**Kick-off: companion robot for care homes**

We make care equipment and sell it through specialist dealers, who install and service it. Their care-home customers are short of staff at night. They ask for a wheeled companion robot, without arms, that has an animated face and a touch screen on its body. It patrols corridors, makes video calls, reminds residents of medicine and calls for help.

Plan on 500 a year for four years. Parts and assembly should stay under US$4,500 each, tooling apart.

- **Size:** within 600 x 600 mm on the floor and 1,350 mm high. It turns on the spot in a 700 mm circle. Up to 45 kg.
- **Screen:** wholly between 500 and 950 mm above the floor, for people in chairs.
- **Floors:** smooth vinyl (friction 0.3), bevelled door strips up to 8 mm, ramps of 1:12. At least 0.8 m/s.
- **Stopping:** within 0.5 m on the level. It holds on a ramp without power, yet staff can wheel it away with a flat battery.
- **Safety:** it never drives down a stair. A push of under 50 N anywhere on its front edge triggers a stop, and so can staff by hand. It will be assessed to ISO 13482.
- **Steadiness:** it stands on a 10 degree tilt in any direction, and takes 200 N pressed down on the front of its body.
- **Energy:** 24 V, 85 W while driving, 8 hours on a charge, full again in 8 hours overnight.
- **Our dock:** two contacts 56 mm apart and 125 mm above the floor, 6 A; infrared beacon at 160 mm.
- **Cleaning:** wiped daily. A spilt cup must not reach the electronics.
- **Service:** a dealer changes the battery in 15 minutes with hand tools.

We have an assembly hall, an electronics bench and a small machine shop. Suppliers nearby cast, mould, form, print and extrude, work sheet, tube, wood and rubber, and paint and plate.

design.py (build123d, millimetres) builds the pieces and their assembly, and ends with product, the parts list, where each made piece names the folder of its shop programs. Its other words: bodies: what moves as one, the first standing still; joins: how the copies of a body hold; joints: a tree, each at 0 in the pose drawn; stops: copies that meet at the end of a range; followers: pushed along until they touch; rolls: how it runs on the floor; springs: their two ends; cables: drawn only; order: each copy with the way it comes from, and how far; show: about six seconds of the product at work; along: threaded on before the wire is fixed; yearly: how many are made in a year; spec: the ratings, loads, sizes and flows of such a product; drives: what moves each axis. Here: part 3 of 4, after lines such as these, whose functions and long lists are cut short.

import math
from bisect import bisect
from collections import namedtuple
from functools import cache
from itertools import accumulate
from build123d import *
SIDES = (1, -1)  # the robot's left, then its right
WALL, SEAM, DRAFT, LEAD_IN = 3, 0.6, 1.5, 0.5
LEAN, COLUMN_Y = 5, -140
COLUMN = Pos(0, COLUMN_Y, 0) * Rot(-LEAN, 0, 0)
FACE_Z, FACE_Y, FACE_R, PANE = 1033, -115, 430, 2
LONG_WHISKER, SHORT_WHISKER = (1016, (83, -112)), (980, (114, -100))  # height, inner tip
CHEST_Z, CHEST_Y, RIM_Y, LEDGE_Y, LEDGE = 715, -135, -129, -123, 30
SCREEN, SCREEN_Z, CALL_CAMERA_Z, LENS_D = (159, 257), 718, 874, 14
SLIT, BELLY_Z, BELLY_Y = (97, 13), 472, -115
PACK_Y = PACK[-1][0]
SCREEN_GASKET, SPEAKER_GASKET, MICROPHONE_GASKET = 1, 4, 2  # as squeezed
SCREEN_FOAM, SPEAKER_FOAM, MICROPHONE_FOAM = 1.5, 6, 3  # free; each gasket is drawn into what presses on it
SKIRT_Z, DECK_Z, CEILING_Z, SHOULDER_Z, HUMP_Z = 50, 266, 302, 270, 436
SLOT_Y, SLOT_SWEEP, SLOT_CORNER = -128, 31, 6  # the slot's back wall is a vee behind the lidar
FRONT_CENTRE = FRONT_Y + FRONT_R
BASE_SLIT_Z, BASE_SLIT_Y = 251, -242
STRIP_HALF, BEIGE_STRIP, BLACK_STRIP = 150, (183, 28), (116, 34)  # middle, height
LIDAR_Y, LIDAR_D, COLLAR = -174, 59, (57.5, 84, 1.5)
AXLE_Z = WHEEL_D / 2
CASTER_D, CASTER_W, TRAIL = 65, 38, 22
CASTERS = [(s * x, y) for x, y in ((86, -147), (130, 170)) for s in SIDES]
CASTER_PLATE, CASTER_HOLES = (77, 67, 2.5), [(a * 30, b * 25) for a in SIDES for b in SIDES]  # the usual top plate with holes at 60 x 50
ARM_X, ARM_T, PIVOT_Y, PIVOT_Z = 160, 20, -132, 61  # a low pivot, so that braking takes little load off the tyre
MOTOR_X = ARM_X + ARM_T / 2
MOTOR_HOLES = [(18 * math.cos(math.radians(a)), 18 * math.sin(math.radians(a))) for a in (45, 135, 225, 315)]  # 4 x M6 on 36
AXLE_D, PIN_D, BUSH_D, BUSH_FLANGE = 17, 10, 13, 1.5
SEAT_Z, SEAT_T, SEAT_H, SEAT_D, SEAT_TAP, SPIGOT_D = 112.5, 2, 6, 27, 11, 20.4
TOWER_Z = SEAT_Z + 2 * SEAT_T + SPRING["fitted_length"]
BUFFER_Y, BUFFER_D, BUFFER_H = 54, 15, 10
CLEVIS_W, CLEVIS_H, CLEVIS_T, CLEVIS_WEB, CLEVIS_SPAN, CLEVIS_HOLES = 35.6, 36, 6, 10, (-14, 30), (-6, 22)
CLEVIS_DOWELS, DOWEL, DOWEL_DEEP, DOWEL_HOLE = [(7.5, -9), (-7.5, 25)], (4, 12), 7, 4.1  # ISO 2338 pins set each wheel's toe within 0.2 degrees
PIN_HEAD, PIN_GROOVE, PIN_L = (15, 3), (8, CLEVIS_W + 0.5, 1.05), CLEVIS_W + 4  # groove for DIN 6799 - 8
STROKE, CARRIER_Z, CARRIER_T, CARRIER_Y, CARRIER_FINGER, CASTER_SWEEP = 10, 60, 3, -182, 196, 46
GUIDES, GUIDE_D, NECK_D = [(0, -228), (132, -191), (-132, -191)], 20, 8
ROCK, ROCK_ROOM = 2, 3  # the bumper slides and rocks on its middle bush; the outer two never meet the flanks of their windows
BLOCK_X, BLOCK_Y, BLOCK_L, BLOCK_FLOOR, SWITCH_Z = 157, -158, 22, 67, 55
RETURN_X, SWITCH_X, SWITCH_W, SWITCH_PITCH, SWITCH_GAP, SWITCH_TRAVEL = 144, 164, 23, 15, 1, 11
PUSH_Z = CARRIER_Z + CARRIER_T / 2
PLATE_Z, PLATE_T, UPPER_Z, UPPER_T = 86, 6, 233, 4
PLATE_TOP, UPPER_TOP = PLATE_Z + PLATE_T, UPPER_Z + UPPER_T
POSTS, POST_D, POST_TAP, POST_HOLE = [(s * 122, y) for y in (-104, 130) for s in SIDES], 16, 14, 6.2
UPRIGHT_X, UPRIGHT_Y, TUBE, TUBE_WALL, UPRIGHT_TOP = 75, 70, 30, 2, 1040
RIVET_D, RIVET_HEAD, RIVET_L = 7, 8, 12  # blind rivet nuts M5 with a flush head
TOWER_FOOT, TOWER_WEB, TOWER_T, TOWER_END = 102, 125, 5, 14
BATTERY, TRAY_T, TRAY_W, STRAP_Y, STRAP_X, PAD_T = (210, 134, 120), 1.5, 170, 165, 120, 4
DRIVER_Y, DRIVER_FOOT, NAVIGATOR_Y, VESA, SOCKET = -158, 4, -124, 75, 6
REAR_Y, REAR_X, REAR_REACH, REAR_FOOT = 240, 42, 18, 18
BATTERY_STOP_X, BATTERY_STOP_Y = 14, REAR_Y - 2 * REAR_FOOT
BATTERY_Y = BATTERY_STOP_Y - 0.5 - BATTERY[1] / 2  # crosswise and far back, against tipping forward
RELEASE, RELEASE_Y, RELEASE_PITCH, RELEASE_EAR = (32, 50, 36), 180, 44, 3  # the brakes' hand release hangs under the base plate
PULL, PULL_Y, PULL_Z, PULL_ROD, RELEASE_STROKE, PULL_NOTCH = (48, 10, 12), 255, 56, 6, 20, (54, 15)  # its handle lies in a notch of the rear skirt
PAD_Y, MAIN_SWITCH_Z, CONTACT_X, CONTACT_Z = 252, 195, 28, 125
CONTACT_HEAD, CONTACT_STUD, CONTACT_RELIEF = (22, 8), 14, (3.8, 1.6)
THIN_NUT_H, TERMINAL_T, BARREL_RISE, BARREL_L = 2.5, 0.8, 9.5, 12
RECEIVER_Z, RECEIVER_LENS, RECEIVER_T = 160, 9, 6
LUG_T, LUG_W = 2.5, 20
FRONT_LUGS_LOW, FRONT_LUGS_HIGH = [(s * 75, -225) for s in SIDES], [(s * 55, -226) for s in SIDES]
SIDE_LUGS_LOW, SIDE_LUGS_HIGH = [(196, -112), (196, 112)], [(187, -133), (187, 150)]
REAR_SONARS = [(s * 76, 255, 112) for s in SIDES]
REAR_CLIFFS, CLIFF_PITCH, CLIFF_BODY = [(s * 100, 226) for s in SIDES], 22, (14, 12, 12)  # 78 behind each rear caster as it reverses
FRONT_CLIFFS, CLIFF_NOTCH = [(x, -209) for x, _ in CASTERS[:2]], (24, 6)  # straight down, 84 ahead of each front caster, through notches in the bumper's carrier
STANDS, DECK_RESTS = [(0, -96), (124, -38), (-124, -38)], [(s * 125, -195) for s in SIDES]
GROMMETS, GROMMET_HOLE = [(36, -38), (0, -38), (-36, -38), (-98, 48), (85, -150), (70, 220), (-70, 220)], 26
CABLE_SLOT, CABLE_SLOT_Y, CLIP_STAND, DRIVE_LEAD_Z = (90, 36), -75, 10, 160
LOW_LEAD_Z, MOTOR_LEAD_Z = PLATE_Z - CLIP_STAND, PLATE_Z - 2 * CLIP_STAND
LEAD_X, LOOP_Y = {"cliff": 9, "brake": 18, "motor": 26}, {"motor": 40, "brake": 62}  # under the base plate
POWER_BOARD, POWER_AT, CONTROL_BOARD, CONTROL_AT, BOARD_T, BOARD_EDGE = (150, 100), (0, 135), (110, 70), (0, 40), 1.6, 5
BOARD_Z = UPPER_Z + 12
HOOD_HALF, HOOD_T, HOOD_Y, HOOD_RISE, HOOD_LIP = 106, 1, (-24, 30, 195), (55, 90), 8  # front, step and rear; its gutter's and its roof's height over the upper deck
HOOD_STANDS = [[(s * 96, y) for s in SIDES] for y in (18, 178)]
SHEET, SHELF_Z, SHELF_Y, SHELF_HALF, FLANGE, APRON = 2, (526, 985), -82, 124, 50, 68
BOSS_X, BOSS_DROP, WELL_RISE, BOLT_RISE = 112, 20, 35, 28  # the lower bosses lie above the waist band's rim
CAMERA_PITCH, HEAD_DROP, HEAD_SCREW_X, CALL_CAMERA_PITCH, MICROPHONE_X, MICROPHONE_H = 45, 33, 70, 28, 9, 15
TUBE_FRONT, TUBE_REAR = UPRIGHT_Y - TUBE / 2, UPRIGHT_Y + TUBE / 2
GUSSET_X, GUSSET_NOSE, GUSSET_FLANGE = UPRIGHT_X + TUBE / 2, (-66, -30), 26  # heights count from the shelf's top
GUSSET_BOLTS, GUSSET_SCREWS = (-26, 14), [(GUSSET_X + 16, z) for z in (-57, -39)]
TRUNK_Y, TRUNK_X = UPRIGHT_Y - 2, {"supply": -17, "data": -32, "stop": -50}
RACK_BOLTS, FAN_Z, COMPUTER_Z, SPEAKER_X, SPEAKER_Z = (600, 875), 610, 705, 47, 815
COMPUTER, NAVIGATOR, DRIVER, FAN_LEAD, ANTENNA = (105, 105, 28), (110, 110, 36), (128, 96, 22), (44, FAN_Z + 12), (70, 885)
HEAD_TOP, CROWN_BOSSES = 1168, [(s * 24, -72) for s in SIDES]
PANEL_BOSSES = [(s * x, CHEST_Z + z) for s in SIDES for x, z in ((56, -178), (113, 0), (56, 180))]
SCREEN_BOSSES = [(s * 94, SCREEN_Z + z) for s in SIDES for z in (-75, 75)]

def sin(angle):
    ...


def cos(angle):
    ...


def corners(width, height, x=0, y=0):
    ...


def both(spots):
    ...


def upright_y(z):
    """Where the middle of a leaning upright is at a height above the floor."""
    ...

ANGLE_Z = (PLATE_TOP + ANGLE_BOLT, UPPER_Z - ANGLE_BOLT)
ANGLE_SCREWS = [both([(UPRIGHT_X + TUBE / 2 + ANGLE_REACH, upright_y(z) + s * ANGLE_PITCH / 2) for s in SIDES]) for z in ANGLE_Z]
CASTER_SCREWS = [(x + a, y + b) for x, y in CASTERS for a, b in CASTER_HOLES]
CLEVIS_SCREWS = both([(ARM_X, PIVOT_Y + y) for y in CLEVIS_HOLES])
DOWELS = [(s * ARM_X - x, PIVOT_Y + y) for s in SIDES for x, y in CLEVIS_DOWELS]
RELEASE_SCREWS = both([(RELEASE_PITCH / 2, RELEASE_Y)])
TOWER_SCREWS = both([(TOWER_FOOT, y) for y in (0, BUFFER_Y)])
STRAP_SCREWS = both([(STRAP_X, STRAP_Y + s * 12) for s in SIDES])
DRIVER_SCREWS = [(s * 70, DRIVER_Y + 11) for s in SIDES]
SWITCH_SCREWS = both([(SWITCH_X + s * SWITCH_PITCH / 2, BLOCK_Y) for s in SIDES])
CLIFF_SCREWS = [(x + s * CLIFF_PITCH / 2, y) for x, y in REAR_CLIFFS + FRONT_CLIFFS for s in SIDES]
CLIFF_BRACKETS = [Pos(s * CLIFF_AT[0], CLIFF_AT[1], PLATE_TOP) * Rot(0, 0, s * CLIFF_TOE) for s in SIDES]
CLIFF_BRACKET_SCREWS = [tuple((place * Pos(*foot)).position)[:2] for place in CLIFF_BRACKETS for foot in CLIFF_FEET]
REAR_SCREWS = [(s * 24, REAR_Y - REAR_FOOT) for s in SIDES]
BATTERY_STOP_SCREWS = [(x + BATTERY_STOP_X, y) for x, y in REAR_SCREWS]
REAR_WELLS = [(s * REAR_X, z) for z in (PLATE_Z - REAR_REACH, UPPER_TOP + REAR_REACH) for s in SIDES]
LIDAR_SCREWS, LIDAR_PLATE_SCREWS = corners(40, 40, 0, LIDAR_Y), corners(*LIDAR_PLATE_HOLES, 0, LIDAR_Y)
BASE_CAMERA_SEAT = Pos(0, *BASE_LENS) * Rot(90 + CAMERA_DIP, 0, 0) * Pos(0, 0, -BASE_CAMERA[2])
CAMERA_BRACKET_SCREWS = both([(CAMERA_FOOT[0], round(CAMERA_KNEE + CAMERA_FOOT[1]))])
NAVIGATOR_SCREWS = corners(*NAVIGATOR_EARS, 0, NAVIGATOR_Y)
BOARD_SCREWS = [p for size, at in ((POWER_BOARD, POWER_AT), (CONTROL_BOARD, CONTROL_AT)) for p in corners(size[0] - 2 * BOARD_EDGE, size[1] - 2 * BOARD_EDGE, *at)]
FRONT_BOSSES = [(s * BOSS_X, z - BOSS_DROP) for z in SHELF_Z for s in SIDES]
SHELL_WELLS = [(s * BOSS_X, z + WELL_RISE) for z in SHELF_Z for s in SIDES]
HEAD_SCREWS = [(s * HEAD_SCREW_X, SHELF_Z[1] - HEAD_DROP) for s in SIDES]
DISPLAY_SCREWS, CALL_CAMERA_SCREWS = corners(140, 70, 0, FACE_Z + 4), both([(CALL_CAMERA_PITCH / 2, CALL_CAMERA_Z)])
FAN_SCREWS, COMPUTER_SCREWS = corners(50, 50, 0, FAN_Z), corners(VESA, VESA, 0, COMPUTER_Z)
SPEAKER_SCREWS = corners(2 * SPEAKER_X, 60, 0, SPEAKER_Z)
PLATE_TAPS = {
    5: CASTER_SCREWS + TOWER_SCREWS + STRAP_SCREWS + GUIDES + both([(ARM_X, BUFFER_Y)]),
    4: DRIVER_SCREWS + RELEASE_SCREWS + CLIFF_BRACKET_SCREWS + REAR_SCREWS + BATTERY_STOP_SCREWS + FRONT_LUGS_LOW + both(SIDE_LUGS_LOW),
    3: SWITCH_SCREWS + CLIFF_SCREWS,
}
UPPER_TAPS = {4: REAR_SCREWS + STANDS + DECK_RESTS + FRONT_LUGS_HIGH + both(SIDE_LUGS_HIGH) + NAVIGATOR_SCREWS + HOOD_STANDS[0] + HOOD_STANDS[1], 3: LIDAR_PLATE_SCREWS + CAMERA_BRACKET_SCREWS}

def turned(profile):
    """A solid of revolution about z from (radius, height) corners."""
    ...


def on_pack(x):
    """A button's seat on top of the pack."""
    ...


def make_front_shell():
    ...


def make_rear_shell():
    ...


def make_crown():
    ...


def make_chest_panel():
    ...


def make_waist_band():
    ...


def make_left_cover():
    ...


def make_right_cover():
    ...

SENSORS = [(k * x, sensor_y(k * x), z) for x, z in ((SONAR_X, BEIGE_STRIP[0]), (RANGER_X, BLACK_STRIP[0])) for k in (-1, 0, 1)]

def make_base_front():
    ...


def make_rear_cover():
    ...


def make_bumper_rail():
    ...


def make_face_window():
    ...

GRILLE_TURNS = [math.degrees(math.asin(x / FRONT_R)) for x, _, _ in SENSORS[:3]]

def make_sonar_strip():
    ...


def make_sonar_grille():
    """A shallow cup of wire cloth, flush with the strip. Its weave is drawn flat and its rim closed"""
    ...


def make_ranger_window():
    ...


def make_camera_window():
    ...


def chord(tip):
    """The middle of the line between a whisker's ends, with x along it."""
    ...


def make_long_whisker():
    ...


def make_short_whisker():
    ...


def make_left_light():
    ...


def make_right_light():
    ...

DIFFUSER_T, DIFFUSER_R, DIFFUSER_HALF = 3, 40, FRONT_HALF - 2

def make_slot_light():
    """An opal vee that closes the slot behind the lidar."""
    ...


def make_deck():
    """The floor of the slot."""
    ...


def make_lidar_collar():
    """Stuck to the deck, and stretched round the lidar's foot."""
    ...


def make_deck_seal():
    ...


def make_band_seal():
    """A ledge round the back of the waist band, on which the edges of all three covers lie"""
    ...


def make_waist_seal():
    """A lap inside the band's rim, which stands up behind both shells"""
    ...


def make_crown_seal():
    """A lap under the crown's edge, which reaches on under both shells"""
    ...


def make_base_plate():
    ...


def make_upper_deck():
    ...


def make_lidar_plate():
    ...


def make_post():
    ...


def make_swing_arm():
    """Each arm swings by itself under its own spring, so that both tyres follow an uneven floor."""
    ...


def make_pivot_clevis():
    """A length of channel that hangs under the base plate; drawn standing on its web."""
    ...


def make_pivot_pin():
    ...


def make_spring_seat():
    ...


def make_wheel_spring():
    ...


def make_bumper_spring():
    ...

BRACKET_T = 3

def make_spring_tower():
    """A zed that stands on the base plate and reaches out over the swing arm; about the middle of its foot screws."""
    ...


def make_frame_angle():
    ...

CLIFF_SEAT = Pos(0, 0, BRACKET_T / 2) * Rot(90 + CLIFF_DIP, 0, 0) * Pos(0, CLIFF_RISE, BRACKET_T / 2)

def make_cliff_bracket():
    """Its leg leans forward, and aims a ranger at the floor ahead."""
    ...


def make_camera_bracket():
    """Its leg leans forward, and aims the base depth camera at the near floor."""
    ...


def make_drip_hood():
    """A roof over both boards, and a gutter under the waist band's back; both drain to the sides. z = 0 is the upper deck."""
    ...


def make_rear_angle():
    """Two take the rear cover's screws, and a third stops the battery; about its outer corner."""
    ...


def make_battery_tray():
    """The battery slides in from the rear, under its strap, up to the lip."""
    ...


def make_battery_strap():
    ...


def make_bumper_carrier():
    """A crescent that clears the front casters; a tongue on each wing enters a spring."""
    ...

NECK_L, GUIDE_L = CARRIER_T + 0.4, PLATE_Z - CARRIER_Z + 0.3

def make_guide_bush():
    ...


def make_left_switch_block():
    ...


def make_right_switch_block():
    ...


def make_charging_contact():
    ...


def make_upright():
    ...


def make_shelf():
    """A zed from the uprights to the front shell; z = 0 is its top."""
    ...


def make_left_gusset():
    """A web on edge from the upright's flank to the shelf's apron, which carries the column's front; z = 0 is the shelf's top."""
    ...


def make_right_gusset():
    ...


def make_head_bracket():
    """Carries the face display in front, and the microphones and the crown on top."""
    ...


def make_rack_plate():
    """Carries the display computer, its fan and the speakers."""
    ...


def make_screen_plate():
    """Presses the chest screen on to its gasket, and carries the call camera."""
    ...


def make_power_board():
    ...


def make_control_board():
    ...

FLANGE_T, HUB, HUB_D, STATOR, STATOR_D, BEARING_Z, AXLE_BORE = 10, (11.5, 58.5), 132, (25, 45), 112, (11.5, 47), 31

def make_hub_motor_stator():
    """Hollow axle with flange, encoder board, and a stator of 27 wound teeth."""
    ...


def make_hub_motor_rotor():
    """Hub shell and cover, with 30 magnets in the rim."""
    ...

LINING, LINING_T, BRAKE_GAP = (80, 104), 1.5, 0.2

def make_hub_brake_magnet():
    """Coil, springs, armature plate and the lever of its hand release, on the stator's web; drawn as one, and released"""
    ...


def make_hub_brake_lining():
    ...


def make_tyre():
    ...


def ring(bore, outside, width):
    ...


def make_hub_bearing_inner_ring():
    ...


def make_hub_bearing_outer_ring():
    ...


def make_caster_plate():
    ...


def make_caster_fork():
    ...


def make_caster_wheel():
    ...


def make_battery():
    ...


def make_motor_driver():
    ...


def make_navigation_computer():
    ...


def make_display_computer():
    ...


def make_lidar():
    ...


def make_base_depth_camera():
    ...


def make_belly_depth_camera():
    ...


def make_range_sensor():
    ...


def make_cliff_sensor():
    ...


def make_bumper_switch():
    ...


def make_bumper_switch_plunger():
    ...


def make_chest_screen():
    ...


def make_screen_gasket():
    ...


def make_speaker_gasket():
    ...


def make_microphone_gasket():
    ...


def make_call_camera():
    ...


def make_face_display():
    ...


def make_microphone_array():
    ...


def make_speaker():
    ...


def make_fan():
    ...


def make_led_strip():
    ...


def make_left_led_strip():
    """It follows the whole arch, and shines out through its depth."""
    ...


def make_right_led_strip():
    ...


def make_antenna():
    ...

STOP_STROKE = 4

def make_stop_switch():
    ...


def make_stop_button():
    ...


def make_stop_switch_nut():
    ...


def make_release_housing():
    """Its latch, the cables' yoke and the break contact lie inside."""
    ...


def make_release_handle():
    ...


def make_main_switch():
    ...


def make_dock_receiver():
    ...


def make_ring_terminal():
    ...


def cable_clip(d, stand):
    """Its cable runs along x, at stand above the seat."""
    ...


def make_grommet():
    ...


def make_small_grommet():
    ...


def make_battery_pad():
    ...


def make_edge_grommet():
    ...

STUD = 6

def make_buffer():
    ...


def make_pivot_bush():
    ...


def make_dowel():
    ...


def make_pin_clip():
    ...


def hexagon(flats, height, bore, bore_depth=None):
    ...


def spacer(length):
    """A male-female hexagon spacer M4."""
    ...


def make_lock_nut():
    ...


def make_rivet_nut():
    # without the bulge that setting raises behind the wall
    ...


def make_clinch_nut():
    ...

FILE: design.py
@cache
def screw(kind, d, length):
    """ISO 7380 button head, ISO 4762 cap, or a pan-head screw for plastics."""
    r = d / 2
    head = {
        "ISO7380": [(r, 0), (min(0.95 * d, 5.25), 0), (min(0.95 * d, 5.25), 0.1 * d), (0.8 * d, 0.25 * d), (0.39 * d, 0.55 * d), (0, 0.55 * d)],
        "ISO4762": [(r, 0), (0.75 * d + 0.5, 0), (0.75 * d + 0.5, 0.9 * d), (0.67 * d + 0.5, d), (0, d)],
        "TAPPING": [(r, 0), (0.95 * d, 0), (0.95 * d, 0.48 * d), (0.62 * d, 0.83 * d), (0, 0.83 * d)],
    }[kind]
    point = [(0.1 * d, -length), (r, 0.8 * d - length)] if kind == "TAPPING" else [(r - 0.12 * d, -length), (r, 0.12 * d - length)]
    with BuildPart() as part:
        add(turned([(0, -length), *point, *head]))
        with BuildSketch(Plane.XY.offset(head[-1][1])):
            RegularPolygon(0.3 * d, 6, major_radius=False)
        extrude(amount=-0.35 * d, mode=Mode.SUBTRACT)
    return part.part


# Places

UP, DOWN, AHEAD, BEHIND = (0, 0, 1), (0, 0, -1), (0, -1, 0), (0, 1, 0)


def facing(point, way):
    """A place whose z points along way."""
    return Plane(point, x_dir=(0, 1, 0) if way[0] else (1, 0, 0), z_dir=way).location


def level(spots, z, way=UP):
    return [facing((x, y, z), way) for x, y in spots]


def upright(spots, y, way, frame=COLUMN):
    return [frame * facing((x, y, z), way) for x, z in spots]


HUBS = [facing((s * MOTOR_X, 0, AXLE_Z), (s, 0, 0)) for s in SIDES]
BEARINGS = [hub * Pos(0, 0, z) for hub in HUBS for z in BEARING_Z]
ANGLES = [Pos(s * (UPRIGHT_X + TUBE / 2), upright_y(z), seat) * Rot(flip, 0, 0) * Rot(0, 0, 90 - 90 * s) for s in SIDES for z, seat, flip in zip(ANGLE_Z, (PLATE_TOP, UPPER_Z), (0, 180))]
SEATS = [place for s in SIDES for place in (facing((s * ARM_X, 0, SEAT_Z), UP), facing((s * ARM_X, 0, TOWER_Z), DOWN))]
FRAME_BOLTS = both([(UPRIGHT_X, z + BOLT_RISE) for z in SHELF_Z])
RACK_SPOTS = both([(UPRIGHT_X, z) for z in RACK_BOLTS])
WHISKER_TURNS = [Rot(0, 0, 0), Rot(0, 180, 0)]
DECK_LOW = DECK_Z - WALL
LED_PLACES = [Pos(0, SLOT_Y, (DECK_Z + CEILING_Z) / 2) * Rot(0, 0, s * SLOT_SWEEP) * facing((s * 102, DIFFUSER_T + 0.05, 0), BEHIND) for s in SIDES]
CONTACTS = both([(CONTACT_X, CONTACT_Z)])
TERMINAL_Y = PAD_Y - WALL - THIN_NUT_H
QUARTER = Rot(0, 0, 90)
LARGE_CLIP = facing((-UPRIGHT_X - TUBE / 2, upright_y(DRIVE_LEAD_Z), DRIVE_LEAD_Z), (-1, 0, 0))
MOTOR_CLIPS = [place * QUARTER for place in level(both([(LEAD_X["motor"], 5)]), PLATE_Z, DOWN)]
LOW_CLIPS = [
    *level(both([(45, LOOP_Y["brake"]), (68, REAR_CLIFFS[0][1]), (40, FRONT_CLIFFS[0][1])]), PLATE_Z, DOWN),
    *[place * QUARTER for place in level([*both([(LEAD_X["cliff"], y) for y in (-108, -20, 100)]), (0, 60)], PLATE_Z, DOWN)],
]
SMALL_CLIPS = LOW_CLIPS + level(both([(142, BLOCK_Y)]), PLATE_TOP)
FLOOR_RANGERS = [place * CLIFF_SEAT for place in CLIFF_BRACKETS]
STOP_PLACE = COLUMN * on_pack(0).location
SHELVES = [COLUMN * Pos(0, 0, z) for z in SHELF_Z]
GUSSET_SPOTS = [(x, z + rise) for z in SHELF_Z for x, rise in both(GUSSET_SCREWS)]
UNDER_WALL = facing((0, 0, -WALL), DOWN)
MICROPHONES = COLUMN * Pos(0, CROWN_BOSSES[0][1], HEAD_TOP)
TRUNK_CLIPS = [place * QUARTER for place in upright([(x, SHELF_Z[0] + rise) for x, rise in zip(TRUNK_X.values(), (18, 38, 18))], TUBE_FRONT, BEHIND)]

# name: standard, size, length, places. Those with thread lock come with a locking patch; none of them touches a plastic
SCREWS = {
    "Caster screw, thread lock": ("ISO7380", 5, 8, level(CASTER_SCREWS, PLATE_Z - CASTER_PLATE[2], DOWN)),
    "Clevis screw, thread lock": ("ISO7380", 5, 16, level(CLEVIS_SCREWS, PLATE_TOP)),
    "Motor screw, thread lock": ("ISO4762", 6, 30, [hub * facing((a, b, -ARM_T), DOWN) for hub in HUBS for a, b in MOTOR_HOLES]),
    "Seat screw, thread lock": ("ISO7380", 5, 12, [seat * Pos(0, 0, SEAT_H) for seat in SEATS]),
    "Tower screw, thread lock": ("ISO7380", 5, 16, level(TOWER_SCREWS, PLATE_TOP + TOWER_T)),
    "Strap screw": ("ISO7380", 5, 8, level(STRAP_SCREWS, PLATE_TOP + 2 * TRAY_T)),
    "Driver screw": ("ISO7380", 4, 8, level(DRIVER_SCREWS, PLATE_TOP + DRIVER_FOOT)),
    "Post screw, thread lock": ("ISO7380", 6, 16, level(POSTS, PLATE_Z, DOWN) + level(POSTS, UPPER_TOP)),
    "Angle screw": ("ISO7380", 5, 16, level(ANGLE_SCREWS[0], PLATE_Z, DOWN) + level(ANGLE_SCREWS[1], UPPER_TOP)),
    "Angle bolt, thread lock": ("ISO7380", 5, 16, [facing((s * (UPRIGHT_X + TUBE / 2 + BRACKET_T), upright_y(z), z), (s, 0, 0)) for s in SIDES for z in ANGLE_Z]),
    "Shelf bolt, thread lock": ("ISO7380", 5, 16, upright(FRAME_BOLTS, TUBE_FRONT - SHEET, AHEAD)),
    "Gusset bolt, thread lock": ("ISO7380", 5, 16, [shelf * facing((s * (GUSSET_X + SHEET), UPRIGHT_Y, z), (s, 0, 0)) for shelf in SHELVES for s in SIDES for z in GUSSET_BOLTS]),
    "Gusset screw, thread lock": ("ISO7380", 4, 8, upright(GUSSET_SPOTS, SHELF_Y, AHEAD)),
    "Rack bolt, thread lock": ("ISO7380", 5, 16, upright(RACK_SPOTS, TUBE_REAR + SHEET, BEHIND)),
    "Rear angle screw": ("ISO7380", 4, 8, level(REAR_SCREWS, PLATE_Z - BRACKET_T, DOWN) + level(REAR_SCREWS, UPPER_TOP + BRACKET_T) + level(BATTERY_STOP_SCREWS, PLATE_TOP + BRACKET_T)),
    "Guide screw, thread lock": ("ISO7380", 5, 35, level(GUIDES, PLATE_Z - GUIDE_L - 1.5, DOWN)),
    "Switch screw": ("ISO4762", 3, 35, level(SWITCH_SCREWS, SWITCH_Z, DOWN)),
    "Cliff sensor screw": ("ISO7380", 3, 6, level(CLIFF_SCREWS, PLATE_Z - 2, DOWN) + [place * Pos(s * CLIFF_PITCH / 2, 0, 2) for place in FLOOR_RANGERS for s in SIDES]),
    "Cliff bracket screw": ("ISO7380", 4, 8, level(CLIFF_BRACKET_SCREWS, PLATE_TOP + BRACKET_T)),
    "Sensor screw": ("ISO7380", 3, 6, [BASE_CAMERA_SEAT * facing((s * CAMERA_PITCH / 2, 0, -SHEET), DOWN) for s in SIDES] + level(CAMERA_BRACKET_SCREWS, UPPER_TOP + SHEET)),
    "Release screw": ("ISO7380", 4, 8, level(RELEASE_SCREWS, PLATE_Z - RELEASE_EAR, DOWN)),
    "Hood screw": ("ISO7380", 4, 8, [place for spots, rise in zip(HOOD_STANDS, HOOD_RISE) for place in level(spots, UPPER_TOP + rise + HOOD_T)]),
    "Lidar screw": ("ISO7380", 3, 6, level(LIDAR_SCREWS + LIDAR_PLATE_SCREWS, UPPER_Z - SHEET, DOWN)),
    "Navigator screw": ("ISO7380", 4, 8, level(NAVIGATOR_SCREWS, UPPER_Z - 4, DOWN)),
    "Board screw": ("ISO7380", 3, 6, level(BOARD_SCREWS, BOARD_Z + BOARD_T)),
    "Base front screw": ("ISO7380", 4, 8, level(FRONT_LUGS_LOW, PLATE_Z - LUG_T, DOWN) + level(FRONT_LUGS_HIGH, UPPER_Z - LUG_T, DOWN)),
    "Side cover screw": ("ISO7380", 4, 8, level(both(SIDE_LUGS_LOW), PLATE_Z - LUG_T, DOWN) + level(both(SIDE_LUGS_HIGH), UPPER_Z - LUG_T, DOWN)),
    "Band screw": ("ISO7380", 4, 10, level(STANDS, CEILING_Z + WALL)),
    "Rear cover screw": ("ISO7380", 4, 10, upright(REAR_WELLS, REAR_Y + WALL, BEHIND, Pos())),
    "Belly camera screw": ("ISO7380", 3, 6, upright(both([(CAMERA_PITCH / 2, BELLY_Z)]), SHELF_Y + SHEET, BEHIND)),
    "Display screw": ("ISO7380", 3, 6, upright(DISPLAY_SCREWS, SHELF_Y, BEHIND)),
    "Call camera screw": ("ISO7380", 3, 6, upright(CALL_CAMERA_SCREWS, LEDGE_Y + SHEET, BEHIND)),
    "Head screw": ("ISO7380", 4, 8, upright(HEAD_SCREWS, SHELF_Y - SHEET, AHEAD)),
    "Computer screw": ("ISO7380", 4, 8, upright(COMPUTER_SCREWS, TUBE_REAR + SHEET, BEHIND)),
    "Speaker screw": ("ISO7380", 4, 8, upright(SPEAKER_SCREWS, TUBE_REAR, AHEAD)),
    "Rear shell screw": ("ISO7380", 4, 10, upright(SHELL_WELLS, TUBE_FRONT + WALL, BEHIND)),
    "Fan screw": ("TAPPING", 3.9, 13, upright(FAN_SCREWS, TUBE_REAR, AHEAD)),
    "Front shell screw": ("TAPPING", 3.9, 13, upright(FRONT_BOSSES, SHELF_Y + SHEET, BEHIND)),
    "Crown screw": ("TAPPING", 2.9, 9.5, [COLUMN * place for place in level(CROWN_BOSSES, HEAD_TOP - SHEET, DOWN)]),
    "Screen screw": ("TAPPING", 2.9, 9.5, upright(SCREEN_BOSSES, LEDGE_Y + SHEET, BEHIND)),
    "Panel screw": ("TAPPING", 2.9, 9.5, upright(PANEL_BOSSES, LEDGE_Y + WALL, BEHIND)),
}
RIVET_NUTS = [place * Pos(0, 0, -plate) for name, plate in (("Angle bolt, thread lock", BRACKET_T), ("Shelf bolt, thread lock", SHEET), ("Rack bolt, thread lock", SHEET), ("Gusset bolt, thread lock", SHEET)) for place in SCREWS[name][3]]


def screws(name):
    return put(screw(*SCREWS[name][:3]), SCREWS[name][3])


def put(piece, places):
    return [place * piece for place in places]


if __name__ == "__main__":
    assembly = Compound(children=[
        Pos(0, 0, PLATE_Z) * make_base_plate(),  # Base plate-1
        Pos(0, 0, UPPER_Z) * make_upper_deck(),  # Upper deck-1
        *put(make_post(), level(POSTS, PLATE_TOP)),  # Post
        *put(make_caster_plate(), level(CASTERS, 0)),  # Caster plate
        *put(make_caster_fork(), level(CASTERS, 0)),  # Caster fork
        *put(make_caster_wheel(), [facing((x, y + TRAIL, CASTER_D / 2), (1, 0, 0)) for x, y in CASTERS]),  # Caster wheel
        *put(make_pivot_clevis(), [Pos(s * ARM_X, PIVOT_Y, PLATE_Z) * Rot(0, 180, 0) for s in SIDES]),  # Pivot clevis
        *put(make_dowel(), level(DOWELS, PLATE_Z - DOWEL_DEEP)),  # Clevis dowel
        *put(make_swing_arm(), [facing((s * ARM_X, 0, AXLE_Z), (1, 0, 0)) for s in SIDES]),  # Swing arm
        *put(make_pivot_bush(), [facing((s * ARM_X + a * (ARM_T / 2 + BUSH_FLANGE), PIVOT_Y, PIVOT_Z), (-a, 0, 0)) for s in SIDES for a in SIDES]),  # Pivot bush
        *put(make_pivot_pin(), [facing((s * (ARM_X + CLEVIS_W / 2), PIVOT_Y, PIVOT_Z), (-s, 0, 0)) for s in SIDES]),  # Pivot pin
        *put(make_pin_clip(), [facing((s * (ARM_X + CLEVIS_W / 2 - PIN_GROOVE[1]), PIVOT_Y, PIVOT_Z), (-s, 0, 0)) * Rot(0, 0, s * 90) for s in SIDES]),  # Pin clip
        *put(make_hub_motor_stator(), HUBS),  # Hub motor stator
        *put(make_hub_motor_rotor(), HUBS),  # Hub motor rotor
        *put(make_hub_bearing_inner_ring(), BEARINGS),  # Hub bearing inner ring
        *put(make_hub_bearing_outer_ring(), BEARINGS),  # Hub bearing outer ring
        *put(make_hub_brake_magnet(), HUBS),  # Hub brake magnet
        *put(make_hub_brake_lining(), [hub * Pos(0, 0, HUB[1] - 3 - LINING_T) for hub in HUBS]),  # Hub brake lining
        *put(make_tyre(), HUBS),  # Tyre
        *put(make_spring_seat(), SEATS),  # Spring seat
        *put(make_wheel_spring(), level(both([(ARM_X, 0)]), SEAT_Z + SEAT_T)),  # Wheel spring
        *put(make_spring_tower(), [Pos(s * TOWER_FOOT, BUFFER_Y / 2, PLATE_TOP) * Rot(0, 0, 90 - 90 * s) for s in SIDES]),  # Spring tower
        *put(make_buffer(), level(both([(ARM_X, BUFFER_Y)]), PLATE_TOP) + level(both([(ARM_X, BUFFER_Y)]), TOWER_Z, DOWN)),  # Rubber buffer
        Pos(0, 0, CARRIER_Z) * make_bumper_carrier(),  # Bumper carrier-1
        make_bumper_rail(),  # Bumper rail-1
        *put(make_guide_bush(), level(GUIDES, PLATE_Z - GUIDE_L)),  # Guide bush
        *put(ring(5.3, GUIDE_D, 1.5), level(GUIDES, PLATE_Z - GUIDE_L, DOWN)),  # Guide washer
        Pos(BLOCK_X, BLOCK_Y, PLATE_Z) * make_left_switch_block(),  # Left switch block-1
        Pos(-BLOCK_X, BLOCK_Y, PLATE_Z) * make_right_switch_block(),  # Right switch block-1
        *put(make_bumper_spring(), upright(both([(RETURN_X, PUSH_Z)]), CARRIER_Y, BEHIND, Pos())),  # Bumper spring
        *put(make_bumper_switch(), level(both([(SWITCH_X, BLOCK_Y)]), SWITCH_Z)),  # Bumper switch
        *put(make_bumper_switch_plunger(), upright(both([(SWITCH_X, PUSH_Z)]), CARRIER_Y + SWITCH_GAP, BEHIND, Pos())),  # Switch plunger
        *put(make_cliff_sensor(), level(REAR_CLIFFS + FRONT_CLIFFS, PLATE_Z, DOWN)),  # Cliff sensor
        *put(make_cliff_sensor(), FLOOR_RANGERS),  # Floor ranger
        *put(make_cliff_bracket(), CLIFF_BRACKETS),  # Cliff bracket
        Pos(0, BATTERY_Y, PLATE_TOP) * make_battery_tray(),  # Battery tray-1
        Pos(0, BATTERY_Y, PLATE_TOP + TRAY_T) * make_battery(),  # Battery-1
        Pos(0, STRAP_Y, PLATE_TOP + TRAY_T + BATTERY[2]) * make_battery_pad(),  # Battery pad-1
        Pos(0, STRAP_Y, PLATE_TOP + TRAY_T) * make_battery_strap(),  # Battery strap-1
        Pos(0, DRIVER_Y, PLATE_TOP) * make_motor_driver(),  # Motor driver-1
        facing((0, NAVIGATOR_Y, UPPER_Z), DOWN) * make_navigation_computer(),  # Navigation computer-1
        Pos(0, LIDAR_Y, UPPER_Z) * make_lidar(),  # Lidar-1
        Pos(0, 0, UPPER_Z - SHEET) * make_lidar_plate(),  # Lidar plate-1
        BASE_CAMERA_SEAT * make_base_depth_camera(),  # Base depth camera-1
        make_camera_bracket(),  # Camera bracket-1
        *put(ring(3, 4.2, BOARD_Z - UPPER_Z), level(BOARD_SCREWS, UPPER_Z)),  # Board standoff
        Pos(*POWER_AT, BOARD_Z) * make_power_board(),  # Power board-1
        Pos(*CONTROL_AT, BOARD_Z) * make_control_board(),  # Control board-1
        *put(spacer(HOOD_RISE[0]), level(HOOD_STANDS[0], UPPER_TOP)),  # Short hood spacer
        *put(spacer(HOOD_RISE[1]), level(HOOD_STANDS[1], UPPER_TOP)),  # Long hood spacer
        Pos(0, 0, UPPER_TOP) * make_drip_hood(),  # Drip hood-1
        *put(make_grommet(), level(GROMMETS, UPPER_Z)),  # Grommet
        Pos(0, CABLE_SLOT_Y, PLATE_Z) * make_edge_grommet(),  # Edge grommet-1
        *put(make_rear_angle(), [Pos(0, REAR_Y, PLATE_Z) * Rot(0, 180, 0), Pos(0, REAR_Y, UPPER_TOP), Pos(BATTERY_STOP_X, BATTERY_STOP_Y, PLATE_TOP) * Rot(0, 0, 180)]),  # Rear angle
        *put(make_frame_angle(), ANGLES),  # Frame angle
        *put(make_lock_nut(), level(ANGLE_SCREWS[0], PLATE_TOP + BRACKET_T) + level(ANGLE_SCREWS[1], UPPER_Z - BRACKET_T, DOWN)),  # Angle nut
        *put(make_upright(), [COLUMN * Pos(s * UPRIGHT_X, UPRIGHT_Y) for s in SIDES]),  # Upright
        *put(spacer(DECK_LOW - UPPER_TOP), level(STANDS + DECK_RESTS, UPPER_TOP)),  # Deck spacer
        *put(spacer(CEILING_Z - DECK_Z), level(STANDS, DECK_Z)),  # Slot spacer
        Pos(0, 0, DECK_LOW) * make_deck(),  # Deck-1
        Pos(0, 0, DECK_LOW) * make_deck_seal(),  # Deck seal-1
        Pos(0, LIDAR_Y, DECK_Z) * make_lidar_collar(),  # Lidar collar-1
        Pos(0, 0, DECK_Z + 0.1) * make_slot_light(),  # Slot light-1
        *put(make_led_strip(), LED_PLACES),  # LED strip
        make_base_front(),  # Base front-1
        Pos(0, FRONT_CENTRE, BEIGE_STRIP[0]) * make_sonar_strip(),  # Sonar strip-1
        *put(make_sonar_grille(), [Pos(0, FRONT_CENTRE, BEIGE_STRIP[0]) * Rot(0, 0, turn) for turn in GRILLE_TURNS]),  # Sonar grille
        Pos(0, FRONT_CENTRE, BLACK_STRIP[0]) * make_ranger_window(),  # Ranger window-1
        *put(make_range_sensor(), [facing(p, BEHIND) for p in SENSORS[:3]] + [facing(p, AHEAD) for p in REAR_SONARS]),  # Sonar
        *put(make_range_sensor(), [facing(p, BEHIND) for p in SENSORS[3:]]),  # Infrared ranger
        *put(make_camera_window(), [facing((0, BASE_SLIT_Y - 0.1, BASE_SLIT_Z), AHEAD), COLUMN * facing((0, BELLY_Y - 0.1, BELLY_Z), AHEAD)]),  # Camera window
        make_left_cover(),  # Left cover-1
        make_right_cover(),  # Right cover-1
        make_left_light(),  # Left light-1
        make_right_light(),  # Right light-1
        make_left_led_strip(),  # Left LED strip-1
        make_right_led_strip(),  # Right LED strip-1
        make_rear_cover(),  # Rear cover-1
        *put(make_charging_contact(), upright(CONTACTS, PAD_Y, BEHIND, Pos())),  # Charging contact
        *put(hexagon(8, THIN_NUT_H, 5), upright(CONTACTS, PAD_Y - WALL, AHEAD, Pos())),  # Thin nut
        *put(make_ring_terminal(), upright(CONTACTS, TERMINAL_Y, AHEAD, Pos())),  # Ring terminal
        *put(make_lock_nut(), upright(CONTACTS, TERMINAL_Y - TERMINAL_T, AHEAD, Pos())),  # Contact nut
        facing((0, PAD_Y - WALL, RECEIVER_Z), AHEAD) * make_dock_receiver(),  # Dock receiver-1
        facing((0, PAD_Y, MAIN_SWITCH_Z), BEHIND) * make_main_switch(),  # Main switch-1
        COLUMN * make_waist_band(),  # Waist band-1
        make_band_seal(),  # Band seal-1
        COLUMN * make_waist_seal(),  # Waist seal-1
        *put(make_shelf(), SHELVES),  # Shelf
        *put(make_left_gusset(), SHELVES),  # Left gusset
        *put(make_right_gusset(), SHELVES),  # Right gusset
        *put(make_clinch_nut(), upright(SHELL_WELLS, TUBE_FRONT - SHEET, AHEAD) + upright(HEAD_SCREWS, SHELF_Y + SHEET, BEHIND) + upright(REAR_WELLS, REAR_Y - BRACKET_T, AHEAD, Pos()) + upright(GUSSET_SPOTS, SHELF_Y + 2 * SHEET, BEHIND)),  # Clinch nut
        COLUMN * facing((0, SHELF_Y, BELLY_Z), AHEAD) * make_belly_depth_camera(),  # Belly depth camera-1
        COLUMN * facing((0, TUBE_REAR + SHEET, 0), AHEAD) * make_rack_plate(),  # Rack plate-1
        COLUMN * facing((0, TUBE_REAR, COMPUTER_Z), AHEAD) * make_display_computer(),  # Display computer-1
        COLUMN * facing((0, TUBE_REAR + SHEET, FAN_Z), BEHIND) * make_fan(),  # Fan-1
        COLUMN * facing((FAN_LEAD[0], TUBE_REAR, FAN_LEAD[1]), BEHIND) * make_small_grommet(),  # Small grommet-1
        *put(make_speaker(), upright(both([(SPEAKER_X, SPEAKER_Z)]), TUBE_REAR + SHEET, BEHIND)),  # Speaker
        *put(make_speaker_gasket(), upright(both([(SPEAKER_X, SPEAKER_Z)]), PACK_Y - WALL, AHEAD)),  # Speaker gasket
        COLUMN * make_head_bracket(),  # Head bracket-1
        COLUMN * facing((0, SHELF_Y - SHEET, FACE_Z + 4), AHEAD) * make_face_display(),  # Face display-1
        MICROPHONES * make_microphone_array(),  # Microphone array-1

        *put(make_microphone_gasket(), [MICROPHONES * Pos(s * MICROPHONE_X, 0, MICROPHONE_H - (MICROPHONE_FOAM - MICROPHONE_GASKET) / 2) for s in SIDES]),  # Microphone gasket
        COLUMN * make_crown(),  # Crown-1
        COLUMN * make_crown_seal(),  # Crown seal-1
        COLUMN * make_front_shell(),  # Front shell-1
        COLUMN * make_face_window(),  # Face window-1
        *put(make_long_whisker(), [COLUMN * Pos(0, 0, LONG_WHISKER[0]) * turn * chord(LONG_WHISKER[1]) for turn in WHISKER_TURNS]),  # Long whisker
        *put(make_short_whisker(), [COLUMN * Pos(0, 0, SHORT_WHISKER[0]) * turn * chord(SHORT_WHISKER[1]) for turn in WHISKER_TURNS]),  # Short whisker
        COLUMN * make_chest_panel(),  # Chest panel-1
        COLUMN * facing((0, LEDGE_Y, SCREEN_Z), AHEAD) * make_chest_screen(),  # Chest screen-1
        COLUMN * facing((0, CHEST_Y + WALL, SCREEN_Z), BEHIND) * make_screen_gasket(),  # Screen gasket-1
        COLUMN * facing((0, LEDGE_Y, CALL_CAMERA_Z), AHEAD) * make_call_camera(),  # Call camera-1
        COLUMN * facing((0, LEDGE_Y + SHEET, 0), AHEAD) * make_screen_plate(),  # Screen plate-1
        COLUMN * make_rear_shell(),  # Rear shell-1
        *put(make_antenna(), upright(both([ANTENNA]), PACK_Y - WALL - 0.05, AHEAD)),  # Antenna
        STOP_PLACE * make_stop_switch(),  # Stop switch-1
        STOP_PLACE * make_stop_button(),  # Stop button-1
        STOP_PLACE * UNDER_WALL * make_stop_switch_nut(),  # Stop switch nut-1
        make_release_housing(),  # Release housing-1
        make_release_handle(),  # Release handle-1
        LARGE_CLIP * cable_clip(7.2, CLIP_STAND),  # Large cable clip-1
        *put(cable_clip(6.2, PLATE_Z - MOTOR_LEAD_Z), MOTOR_CLIPS),  # Motor cable clip
        *put(cable_clip(2.2, CLIP_STAND), SMALL_CLIPS),  # Small cable clip
        *put(cable_clip(4.7, TRUNK_Y - TUBE_FRONT), TRUNK_CLIPS),  # Trunk cable clip
        *put(make_rivet_nut(), RIVET_NUTS),  # Rivet nut
        *screws("Caster screw, thread lock"),  # Caster screw, thread lock
        *screws("Clevis screw, thread lock"),  # Clevis screw, thread lock
        *screws("Motor screw, thread lock"),  # Motor screw, thread lock
        *screws("Seat screw, thread lock"),  # Seat screw, thread lock
        *screws("Tower screw, thread lock"),  # Tower screw, thread lock
        *screws("Strap screw"),  # Strap screw
        *screws("Driver screw"),  # Driver screw
        *screws("Post screw, thread lock"),  # Post screw, thread lock
        *screws("Angle screw"),  # Angle screw
        *screws("Angle bolt, thread lock"),  # Angle bolt, thread lock
        *screws("Shelf bolt, thread lock"),  # Shelf bolt, thread lock
        *screws("Gusset bolt, thread lock"),  # Gusset bolt, thread lock
        *screws("Gusset screw, thread lock"),  # Gusset screw, thread lock
        *screws("Rack bolt, thread lock"),  # Rack bolt, thread lock
        *screws("Rear angle screw"),  # Rear angle screw
        *screws("Guide screw, thread lock"),  # Guide screw, thread lock
        *screws("Switch screw"),  # Switch screw
        *screws("Cliff sensor screw"),  # Cliff sensor screw
        *screws("Cliff bracket screw"),  # Cliff bracket screw
        *screws("Sensor screw"),  # Sensor screw
        *screws("Release screw"),  # Release screw
        *screws("Hood screw"),  # Hood screw
        *screws("Lidar screw"),  # Lidar screw
        *screws("Navigator screw"),  # Navigator screw
        *screws("Board screw"),  # Board screw
        *screws("Base front screw"),  # Base front screw
        *screws("Side cover screw"),  # Side cover screw
        *screws("Band screw"),  # Band screw
        *screws("Rear cover screw"),  # Rear cover screw
        *screws("Belly camera screw"),  # Belly camera screw
        *screws("Display screw"),  # Display screw
        *screws("Call camera screw"),  # Call camera screw
        *screws("Head screw"),  # Head screw
        *screws("Computer screw"),  # Computer screw
        *screws("Speaker screw"),  # Speaker screw
        *screws("Rear shell screw"),  # Rear shell screw
        *screws("Fan screw"),  # Fan screw
        *screws("Front shell screw"),  # Front shell screw
        *screws("Crown screw"),  # Crown screw
        *screws("Screen screw"),  # Screen screw
        *screws("Panel screw"),  # Panel screw
    ])


def made(folder, material, finish, **more):
    return {"folder": folder, "material": material, "finish": finish, **more}


def bought(name, grams, finish="black plastic", **more):
    return {"bought": name, "grams": grams, "finish": finish, **more}


def tapped(spots, d=3, depth=6, z=0):
    pitch = {3: 0.5, 4: 0.7, 5: 0.8, 6: 1}[d]
    return [{"male": False, "d": d, "pitch": pitch, "from": [x, y, z], "to": [x, y, z + depth]} for x, y in spots]


def stud(d, pitch, length):
    return [{"male": True, "d": d, "pitch": pitch, "from": [0, 0, 0], "to": [0, 0, -length]}]


def some(name, *numbers):
    """Copies of a piece by their numbers; all of a screw's, if none are given."""
    return [f"{name}-{k}" for k in numbers or range(1, len(SCREWS[name][3]) + 1)]


def first(name, count):
    return some(name, *range(1, count + 1))


def step(copies, way=UP, travel=60):
    return {"put": [copies] if isinstance(copies, str) else copies, "from": list(way), "travel": travel}


def on_column(x, y, z):
    return list((COLUMN * Pos(x, y, z)).position)


ALONG, UNDER, FRONT, BACK = (0, sin(LEAN), cos(LEAN)), (0, -sin(LEAN), -cos(LEAN)), (0, -cos(LEAN), sin(LEAN)), (0, cos(LEAN), -sin(LEAN))
WHITE, GREY, CHAMPAGNE, CYAN = "#f4f3f7 paint", "#b4b0b8 paint", "#cdbba9 paint", "#4fe6f7 plastic"
STEEL, SHEET_ALU, BAR_ALU = "mild steel S235", "aluminium 5052-H32", "aluminium 6061-T6"
HUB_MOTOR = "direct-drive brushless hub motor, 165 mm wheel, 24 V 5 A, 5 N m, 180 rpm, 27 slots, 30 poles, bearings 6003, with 4096-count encoder, Hall sensors and spring-applied brake 4 N m, 24 V 6 W, with cable hand release"
CASTER = "swivel plate caster, 65 mm polyurethane wheel with thread guards, plate 77 x 67, ball race, 40 kg"
LIMIT_SWITCH = "long-stroke plunger switch, 1.5 mm pretravel, 11 mm travel, 30 V 0.1 A"
STOP_SWITCH = "emergency stop button, 22 mm, latching, two break contacts, 24 V 2 A"
HAND_RELEASE = "latching pull handle for two brake cables, 20 mm stroke, with one break contact, 24 V 2 A"
SEAL_STRIP = "self-adhesive EPDM sponge strip"

pieces = {
    "Front shell": made("front_shell", "ABS", WHITE),
    "Rear shell": made("rear_shell", "ABS", WHITE),
    "Crown": made("crown", "ABS", GREY),
    "Chest panel": made("chest_panel", "ABS", WHITE),
    "Waist band": made("waist_band", "ABS", GREY),
    "Base front": made("base_front", "ABS", "#c3bfc7 paint"),
    "Left cover": made("left_cover", "ABS", WHITE),
    "Right cover": made("right_cover", "ABS", WHITE),
    "Rear cover": made("rear_cover", "ABS", WHITE),
    "Bumper rail": made("bumper_rail", "rubber EPDM", "#2e2b2d rubber"),
    "Face window": made("face_window", "acrylic", "#0c0e18 plastic"),  # smoked, so that the display shows through
    "Ranger window": made("ranger_window", "acrylic", "#17141a plastic"),  # a black grade that passes infrared
    "Camera window": made("camera_window", "acrylic", "#17141a plastic"),  # the same grade
    "Sonar strip": made("sonar_strip", SHEET_ALU, CHAMPAGNE),
    "Slot light": made("slot_light", "acrylic", CYAN),  # all three lights are opal, and cyan only when lit
    "Left light": made("left_light", "resin", CYAN),
    "Right light": made("right_light", "resin", CYAN),
    "Long whisker": made("long_whisker", "ABS", CHAMPAGNE),
    "Short whisker": made("short_whisker", "ABS", CHAMPAGNE),
    "Deck": made("deck", "ABS", "#f4f3f7 plastic"),
    "Base plate": made("base_plate", STEEL, "black paint", threads=[t for d, spots in PLATE_TAPS.items() for t in tapped(spots, d, PLATE_T)]),
    "Upper deck": made("upper_deck", SHEET_ALU, "aluminium", threads=[t for d, spots in UPPER_TAPS.items() for t in tapped(spots, d, UPPER_T)]),
    "Lidar plate": made("lidar_plate", SHEET_ALU, "aluminium"),
    "Camera bracket": made("camera_bracket", SHEET_ALU, "aluminium"),
    "Drip hood": made("drip_hood", SHEET_ALU, "aluminium"),
    "Post": made("post", BAR_ALU, "aluminium"),
    "Swing arm": made("swing_arm", BAR_ALU, "aluminium"),
    "Pivot clevis": made("pivot_clevis", BAR_ALU, "aluminium"),
    "Pivot pin": made("pivot_pin", "stainless steel 303", "stainless steel"),
    "Spring seat": made("spring_seat", BAR_ALU, "aluminium"),
    "Wheel spring": made("wheel_spring", "spring steel", "blackened steel"),
    "Spring tower": made("spring_tower", STEEL, "zinc steel"),
    "Bumper carrier": made("bumper_carrier", STEEL, "blackened steel"),  # zinc with a black passivation
    "Bumper spring": made("bumper_spring", "stainless steel 304", "stainless steel"),
    "Guide bush": made("guide_bush", "brass C360", "brass"),
    "Left switch block": made("left_switch_block", "PA12", "black plastic"),
    "Right switch block": made("right_switch_block", "PA12", "black plastic"),
    "Battery tray": made("battery_tray", STEEL, "zinc steel"),
    "Battery strap": made("battery_strap", STEEL, "zinc steel"),
    "Frame angle": made("frame_angle", STEEL, "zinc steel"),
    "Rear angle": made("rear_angle", STEEL, "zinc steel"),
    "Cliff bracket": made("cliff_bracket", STEEL, "zinc steel"),
    "Charging contact": made("charging_contact", "brass C360", "nickel", threads=stud(5, 0.8, CONTACT_STUD)),
    "Upright": made("upright", "aluminium 6063-T6", "aluminium"),
    "Shelf": made("shelf", SHEET_ALU, "aluminium"),
    "Left gusset": made("left_gusset", SHEET_ALU, "aluminium"),
    "Right gusset": made("right_gusset", SHEET_ALU, "aluminium"),
    "Head bracket": made("head_bracket", SHEET_ALU, "aluminium"),
    "Rack plate": made("rack_plate", SHEET_ALU, "aluminium"),
    "Screen plate": made("screen_plate", SHEET_ALU, "aluminium"),
    "Power board": made("power_board", "FR4", "green plastic"),
    "Control board": made("control_board", "FR4", "green plastic"),
    "Hub motor stator": bought(HUB_MOTOR, 1050, "copper", material="steel", threads=tapped(MOTOR_HOLES, 6, FLANGE_T)),
    "Hub motor rotor": bought(HUB_MOTOR, 720, "#2b2b2e paint"),
    "Hub bearing inner ring": bought(HUB_MOTOR, 14, "steel"),
    "Hub bearing outer ring": bought(HUB_MOTOR, 25, "steel"),
    "Hub brake magnet": bought(HUB_MOTOR, 380, "steel"),
    "Hub brake lining": bought(HUB_MOTOR, 10, "#5a4634 plastic"),
    "Tyre": bought(HUB_MOTOR, 350, "black rubber"),
    "Caster plate": bought(CASTER, 110, "zinc steel", material="steel"),
    "Caster fork": bought(CASTER, 90, "blackened steel"),
    "Caster wheel": bought(CASTER, 100, "#1d1b1d plastic"),
    "Battery": bought("lithium-ion battery pack 24 V 40 Ah with BMS protection, thermistor, CAN port and pull handle", 7000, "#27508f plastic"),
    "Motor driver": bought("two-channel servo driver for hub motors, 24 V, 2 x 15 A, 30 A peak, encoder inputs, CAN", 400, "#2b2b2e paint"),
    "Navigation computer": bought("fanless navigation computer 12 V 15 W, USB, Ethernet, CAN, inertial sensor, with mounting rails", 550, "aluminium"),
    "Display computer": bought("display and voice computer 12 V 10 W with Wi-Fi, 4G and audio amplifier", 350, "aluminium", threads=tapped(corners(VESA, VESA), 4, 8)),
    "Lidar": bought("lidar scanner, 270 degrees, 10 m, 12 V 2 W", 160, "#10121c plastic", threads=tapped(corners(40, 40))),
    "Base depth camera": bought("depth camera, USB, 5 V 2 W, 70 x 46 degrees, 80 x 14 x 14", 30, threads=tapped(both([(CAMERA_PITCH / 2, 0)]))),
    "Belly depth camera": bought("depth camera, USB, 5 V 2 W, 90 x 24 x 26", 72, threads=tapped(both([(CAMERA_PITCH / 2, 0)]))),
    "Sonar": bought("ultrasonic range sensor, 16 mm, 5 V", 8, "aluminium"),
    "Infrared ranger": bought("infrared time-of-flight range sensor, 16 mm, 5 V", 6),
    "Cliff sensor": bought("infrared time-of-flight cliff sensor, 5 V, 3.3 V output that is high while the floor is within 105 mm", 4),
    "Floor ranger": bought("infrared time-of-flight range sensor, 1.2 m, 100 readings a second, analogue output, 5 V", 4),
    "Sonar grille": bought("pressed grille of stainless wire cloth, 54 x 22, wire 0.3 at 2, painted", 1, CHAMPAGNE, material="stainless steel 304"),
    "Dock receiver": bought("infrared receiver for the dock's beacon, 38 kHz, 5 V", 3),
    "Bumper switch": bought(LIMIT_SWITCH, 7),
    "Switch plunger": bought(LIMIT_SWITCH, 1, "red plastic"),
    "Chest screen": bought("12-inch touch screen, 12 V 6 W", 650, "#17a9c0 plastic"),  # glass, in the colour that it glows
    "Call camera": bought("13 MP camera module, USB, 5 V", 12, threads=tapped(both([(CALL_CAMERA_PITCH / 2, 0)]))),
    "Face display": bought("7-inch display, 5 V 2 W", 220, threads=tapped(corners(140, 70))),
    "Microphone array": bought("microphone array, USB, 5 V", 6),
    "Speaker": bought("3-inch speaker in a sealed box, 4 ohm 5 W", 260, threads=tapped([(0, s * 30) for s in SIDES], 4, 8)),
    "Fan": bought("fan 60 x 15, 12 V 1 W", 35, material="PBT-GF30"),
    "Antenna": bought("self-adhesive dual-band antenna", 2),
    "LED strip": bought("LED strip, cyan, 5 V 1 W", 5, "white plastic"),
    **{f"{side} LED strip": bought(f"side-bending LED strip, cyan, 6 x 190, 32 LEDs, 5 V 1 W, lead on the {side.lower()}", 3, "white plastic") for side in ("Left", "Right")},
    "Stop switch": bought(STOP_SWITCH, 35, "yellow plastic", threads=stud(22, 1, 14)),
    "Stop button": bought(STOP_SWITCH, 12, "red plastic"),
    "Stop switch nut": bought("panel nut M22x1", 3, threads=[{"male": False, "d": 22, "pitch": 1, "from": [0, 0, 0], "to": [0, 0, 6]}]),
    "Release housing": bought(HAND_RELEASE, 130),
    "Release handle": bought(HAND_RELEASE, 30, "red plastic"),
    "Main switch": {"bought": "SWITCH rocker"},
    "Grommet": bought("rubber grommet for a 26 mm hole", 3, "black rubber", material="rubber"),
    "Small grommet": bought("rubber grommet for a 10 mm hole", 0.5, "black rubber", material="rubber"),
    "Battery pad": bought("self-adhesive EPDM foam pad with a slip film, 6 mm, squeezed to 4", 3, "black rubber", material="foam"),
    "Screen gasket": bought("self-adhesive foam gasket for the 12-inch screen, 1.5 mm, squeezed to 1", 2, "black rubber", material="foam"),
    "Speaker gasket": bought("self-adhesive foam gasket for the 3-inch speaker, 6 mm, squeezed to 4", 2, "black rubber", material="foam"),
    "Microphone gasket": bought("self-adhesive foam ring 8 x 3, 3 mm, squeezed to 2", 0.1, "black rubber", material="foam"),
    "Lidar collar": bought("self-adhesive EPDM washer 57.5 x 84 x 1.5", 5, "black rubber", material="rubber EPDM"),
    "Deck seal": bought(f"{SEAL_STRIP} 3 x 2, white", 1, "#f4f3f7 rubber", material="foam"),
    "Band seal": bought(f"{SEAL_STRIP} 8 x 6, squeezed to 4", 5, "black rubber", material="foam"),
    "Waist seal": bought(f"{SEAL_STRIP} 12 x 1.5, grey", 3, "grey rubber", material="foam"),
    "Crown seal": bought(f"{SEAL_STRIP} 9 x 2, grey, squeezed to 1.5", 3, "grey rubber", material="foam"),
    "Edge grommet": bought("oval rubber grommet for a 90 x 36 hole", 5, "black rubber", material="rubber"),
    "Large cable clip": bought("self-adhesive stand-off cable clip, 6 to 7 mm", 1, material="PA6"),
    "Motor cable clip": bought("self-adhesive stand-off cable clip, 6 mm, 20 high", 1.2, material="PA6"),
    "Small cable clip": bought("self-adhesive stand-off cable clip, 2 mm", 0.7, material="PA6"),
    "Trunk cable clip": bought("self-adhesive stand-off cable clip, 4 to 4.5 mm", 0.9, material="PA6"),
    "Ring terminal": bought("right-angle crimp ring terminal M5, 1.5 mm2", 1.2, "nickel", material="copper"),
    "Rubber buffer": bought("rubber buffer 15 x 10 with stud M5", 4, "black rubber", material="rubber", threads=stud(5, 0.8, STUD)),
    "Pivot bush": bought("flanged sintered bronze bush 10 x 13 x 10", 4, "bronze", material="sintered bronze"),
    "Pin clip": {"bought": "DIN6799 8"},
    "Guide washer": bought("mudguard washer 5.3 x 20 x 1.5", 3.4, "zinc steel", material="steel"),
    "Deck spacer": bought("hexagon spacer M4 x 26, male-female", 8, "brass", material="brass", threads=stud(4, 0.7, 7) + tapped([(0, 0)], 4, 10, DECK_LOW - UPPER_TOP - 10)),
    "Slot spacer": bought("hexagon spacer M4 x 36, male-female", 11, "brass", material="brass", threads=stud(4, 0.7, 7) + tapped([(0, 0)], 4, 10, CEILING_Z - DECK_Z - 10)),
    **{f"{size} hood spacer": bought(f"hexagon spacer M4 x {rise}, male-female", round(0.33 * rise), "brass", material="brass", threads=stud(4, 0.7, 7) + tapped([(0, 0)], 4, 10, rise - 10)) for size, rise in zip(("Short", "Long"), HOOD_RISE)},
    "Clevis dowel": {"bought": f"ISO2338 {DOWEL[0]}x{DOWEL[1]}"},
    "Board standoff": {"bought": "STANDOFF M3x12"},
    "Clinch nut": {"bought": "CLINCH M4"},
    "Rivet nut": bought("blind rivet nut M5, knurled, flush head", 1.5, "zinc steel", material="steel", threads=tapped([(0, 0)], 5, RIVET_L, -RIVET_L)),
    "Angle nut": {"bought": "ISO7040 M5"},
    "Contact nut": {"bought": "ISO7040 M5"},
    "Thin nut": {"bought": "ISO4035 M5"},
    **{name: {"bought": f"{kind} {'' if kind == 'TAPPING' else 'M'}{d}x{length}"} for name, (kind, d, length, _) in SCREWS.items()},
}

bodies = {"chassis": ["Base plate-1"], "bumper": ["Bumper carrier-1", "Bumper rail-1"], "stop button": ["Stop button-1"], "release handle": ["Release handle-1"]}
PRESSED = list(-Plane(STOP_PLACE).z_dir)
joints = [
    {"name": "bumper", "type": "turn-slide", "on": "chassis", "moves": "bumper", "at": [0, GUIDES[0][1], PUSH_Z], "axis": list(BEHIND), "about": list(UP), "range": {"slide": [0, STROKE], "turn": [-ROCK, ROCK]}, "after": {"bumper.slide": STROKE / 2}},
    {"name": "stop button", "type": "slide", "on": "chassis", "moves": "stop button", "at": list(STOP_PLACE.position), "axis": PRESSED, "range": [0, STOP_STROKE], "holds_by": ["Stop button-1", "Stop switch-1"]},  # it latches inside, and the twist that releases it is left out
    {"name": "release handle", "type": "slide", "on": "chassis", "moves": "release handle", "at": [0, RELEASE_Y, PULL_Z], "axis": list(BEHIND), "range": [0, RELEASE_STROKE], "holds_by": ["Release handle-1", "Release housing-1"]},  # pulled out, it latches and holds both brakes off without power
]
stops = [{"joint": "bumper.slide", "at": at, "between": ["Bumper carrier-1", "Guide bush-1"]} for at in (0, STROKE)]
stops.append({"joint": "stop button", "at": STOP_STROKE, "between": ["Stop button-1", "Stop switch-1"]})
stops += [{"joint": "release handle", "at": at, "between": ["Release handle-1", "Release housing-1"]} for at in (0, RELEASE_STROKE)]
springs, drives, followers, wheels, wheel_steps = [], [], [], [], []
joins = [
    ["Bumper rail-1", "Bumper carrier-1", "glue"],
    ["Face window-1", "Front shell-1", "glue"],
    ["Camera window-1", "Base front-1", "glue"],
    ["Camera window-2", "Front shell-1", "glue"],
    ["Sonar strip-1", "Base front-1", "glue"],
    *[[copy, "Sonar strip-1", "glue"] for copy in first("Sonar grille", 3)],
    ["Ranger window-1", "Base front-1", "glue"],
    *[[copy, "Deck-1", "glue"] for copy in ("Deck seal-1", "Lidar collar-1")],
    *[[copy, "Waist band-1", "glue"] for copy in ("Band seal-1", "Waist seal-1")],
    ["Crown seal-1", "Crown-1", "glue"],
    ["Left light-1", "Left cover-1", "glue"],
    ["Right light-1", "Right cover-1", "glue"],
    ["Edge grommet-1", "Base plate-1", "snap"],
    ["Small grommet-1", "Rack plate-1", "snap"],
    ["Battery pad-1", "Battery strap-1", "glue"],
    *[[f"Rivet nut-{n}", f"Upright-{k}", "crimp"] for k in (1, 2) for row in range(0, len(RIVET_NUTS), 4) for n in (row + 2 * k - 1, row + 2 * k)],  # set with a riveting tool
    ["Slot light-1", "Deck-1", "glue"],
    ["Microphone array-1", "Head bracket-1", "glue"],
    ["Main switch-1", "Rear cover-1", "snap"],
    *[[copy, "Rear cover-1", "glue"] for copy in ("Dock receiver-1", "Sonar-4", "Sonar-5")],
    ["Screen gasket-1", "Chest panel-1", "glue"],
    *[[f"Speaker gasket-{k}", f"Speaker-{k}", "glue"] for k in (1, 2)],
    *[[copy, "Microphone array-1", "glue"] for copy in first("Microphone gasket", 2)],
    *[[copy, "Base plate-1", "glue"] for copy in first("Motor cable clip", 2) + first("Small cable clip", len(SMALL_CLIPS))],
    ["Large cable clip-1", "Upright-2", "glue"],
    *[[copy, "Shelf-1", "glue"] for copy in first("Trunk cable clip", 3)],
    *[[copy, "Front shell-1", "glue"] for copy in first("Long whisker", 2) + first("Short whisker", 2)],  # double-sided tape
    *[[copy, "Base front-1", "glue"] for copy in first("Sonar", 3) + first("Infrared ranger", 3)],
    *[[led, light, "glue"] for led, light in zip([*first("LED strip", 2), "Left LED strip-1", "Right LED strip-1"], ("Slot light-1", "Slot light-1", "Left light-1", "Right light-1"))],  # lit face on, with clear tape
    *[[copy, "Rear shell-1", "glue"] for copy in first("Antenna", 2)],
    *[[copy, "Upper deck-1", "press"] for copy in first("Board standoff", 8)],
    *[[copy, "Upper deck-1", "snap"] for copy in first("Grommet", len(GROMMETS))],
    *[[f"Clinch nut-{k}", f"Shelf-{1 + (k > 2)}", "press"] for k in range(1, 7)],
    *[[f"Clinch nut-{k}", f"Rear angle-{1 + (k > 8)}", "press"] for k in range(7, 11)],
    *[[f"Clinch nut-{11 + 2 * k + n}", gusset, "press"] for k, gusset in enumerate(("Left gusset-1", "Right gusset-1", "Left gusset-2", "Right gusset-2")) for n in (0, 1)],
    *[[f"Clevis dowel-{k}", f"Pivot clevis-{1 + (k > 2)}", "press"] for k in range(1, 5)],
    *[[f"Pivot bush-{k}", f"Swing arm-{1 + (k > 2)}", "press"] for k in range(1, 5)],
]
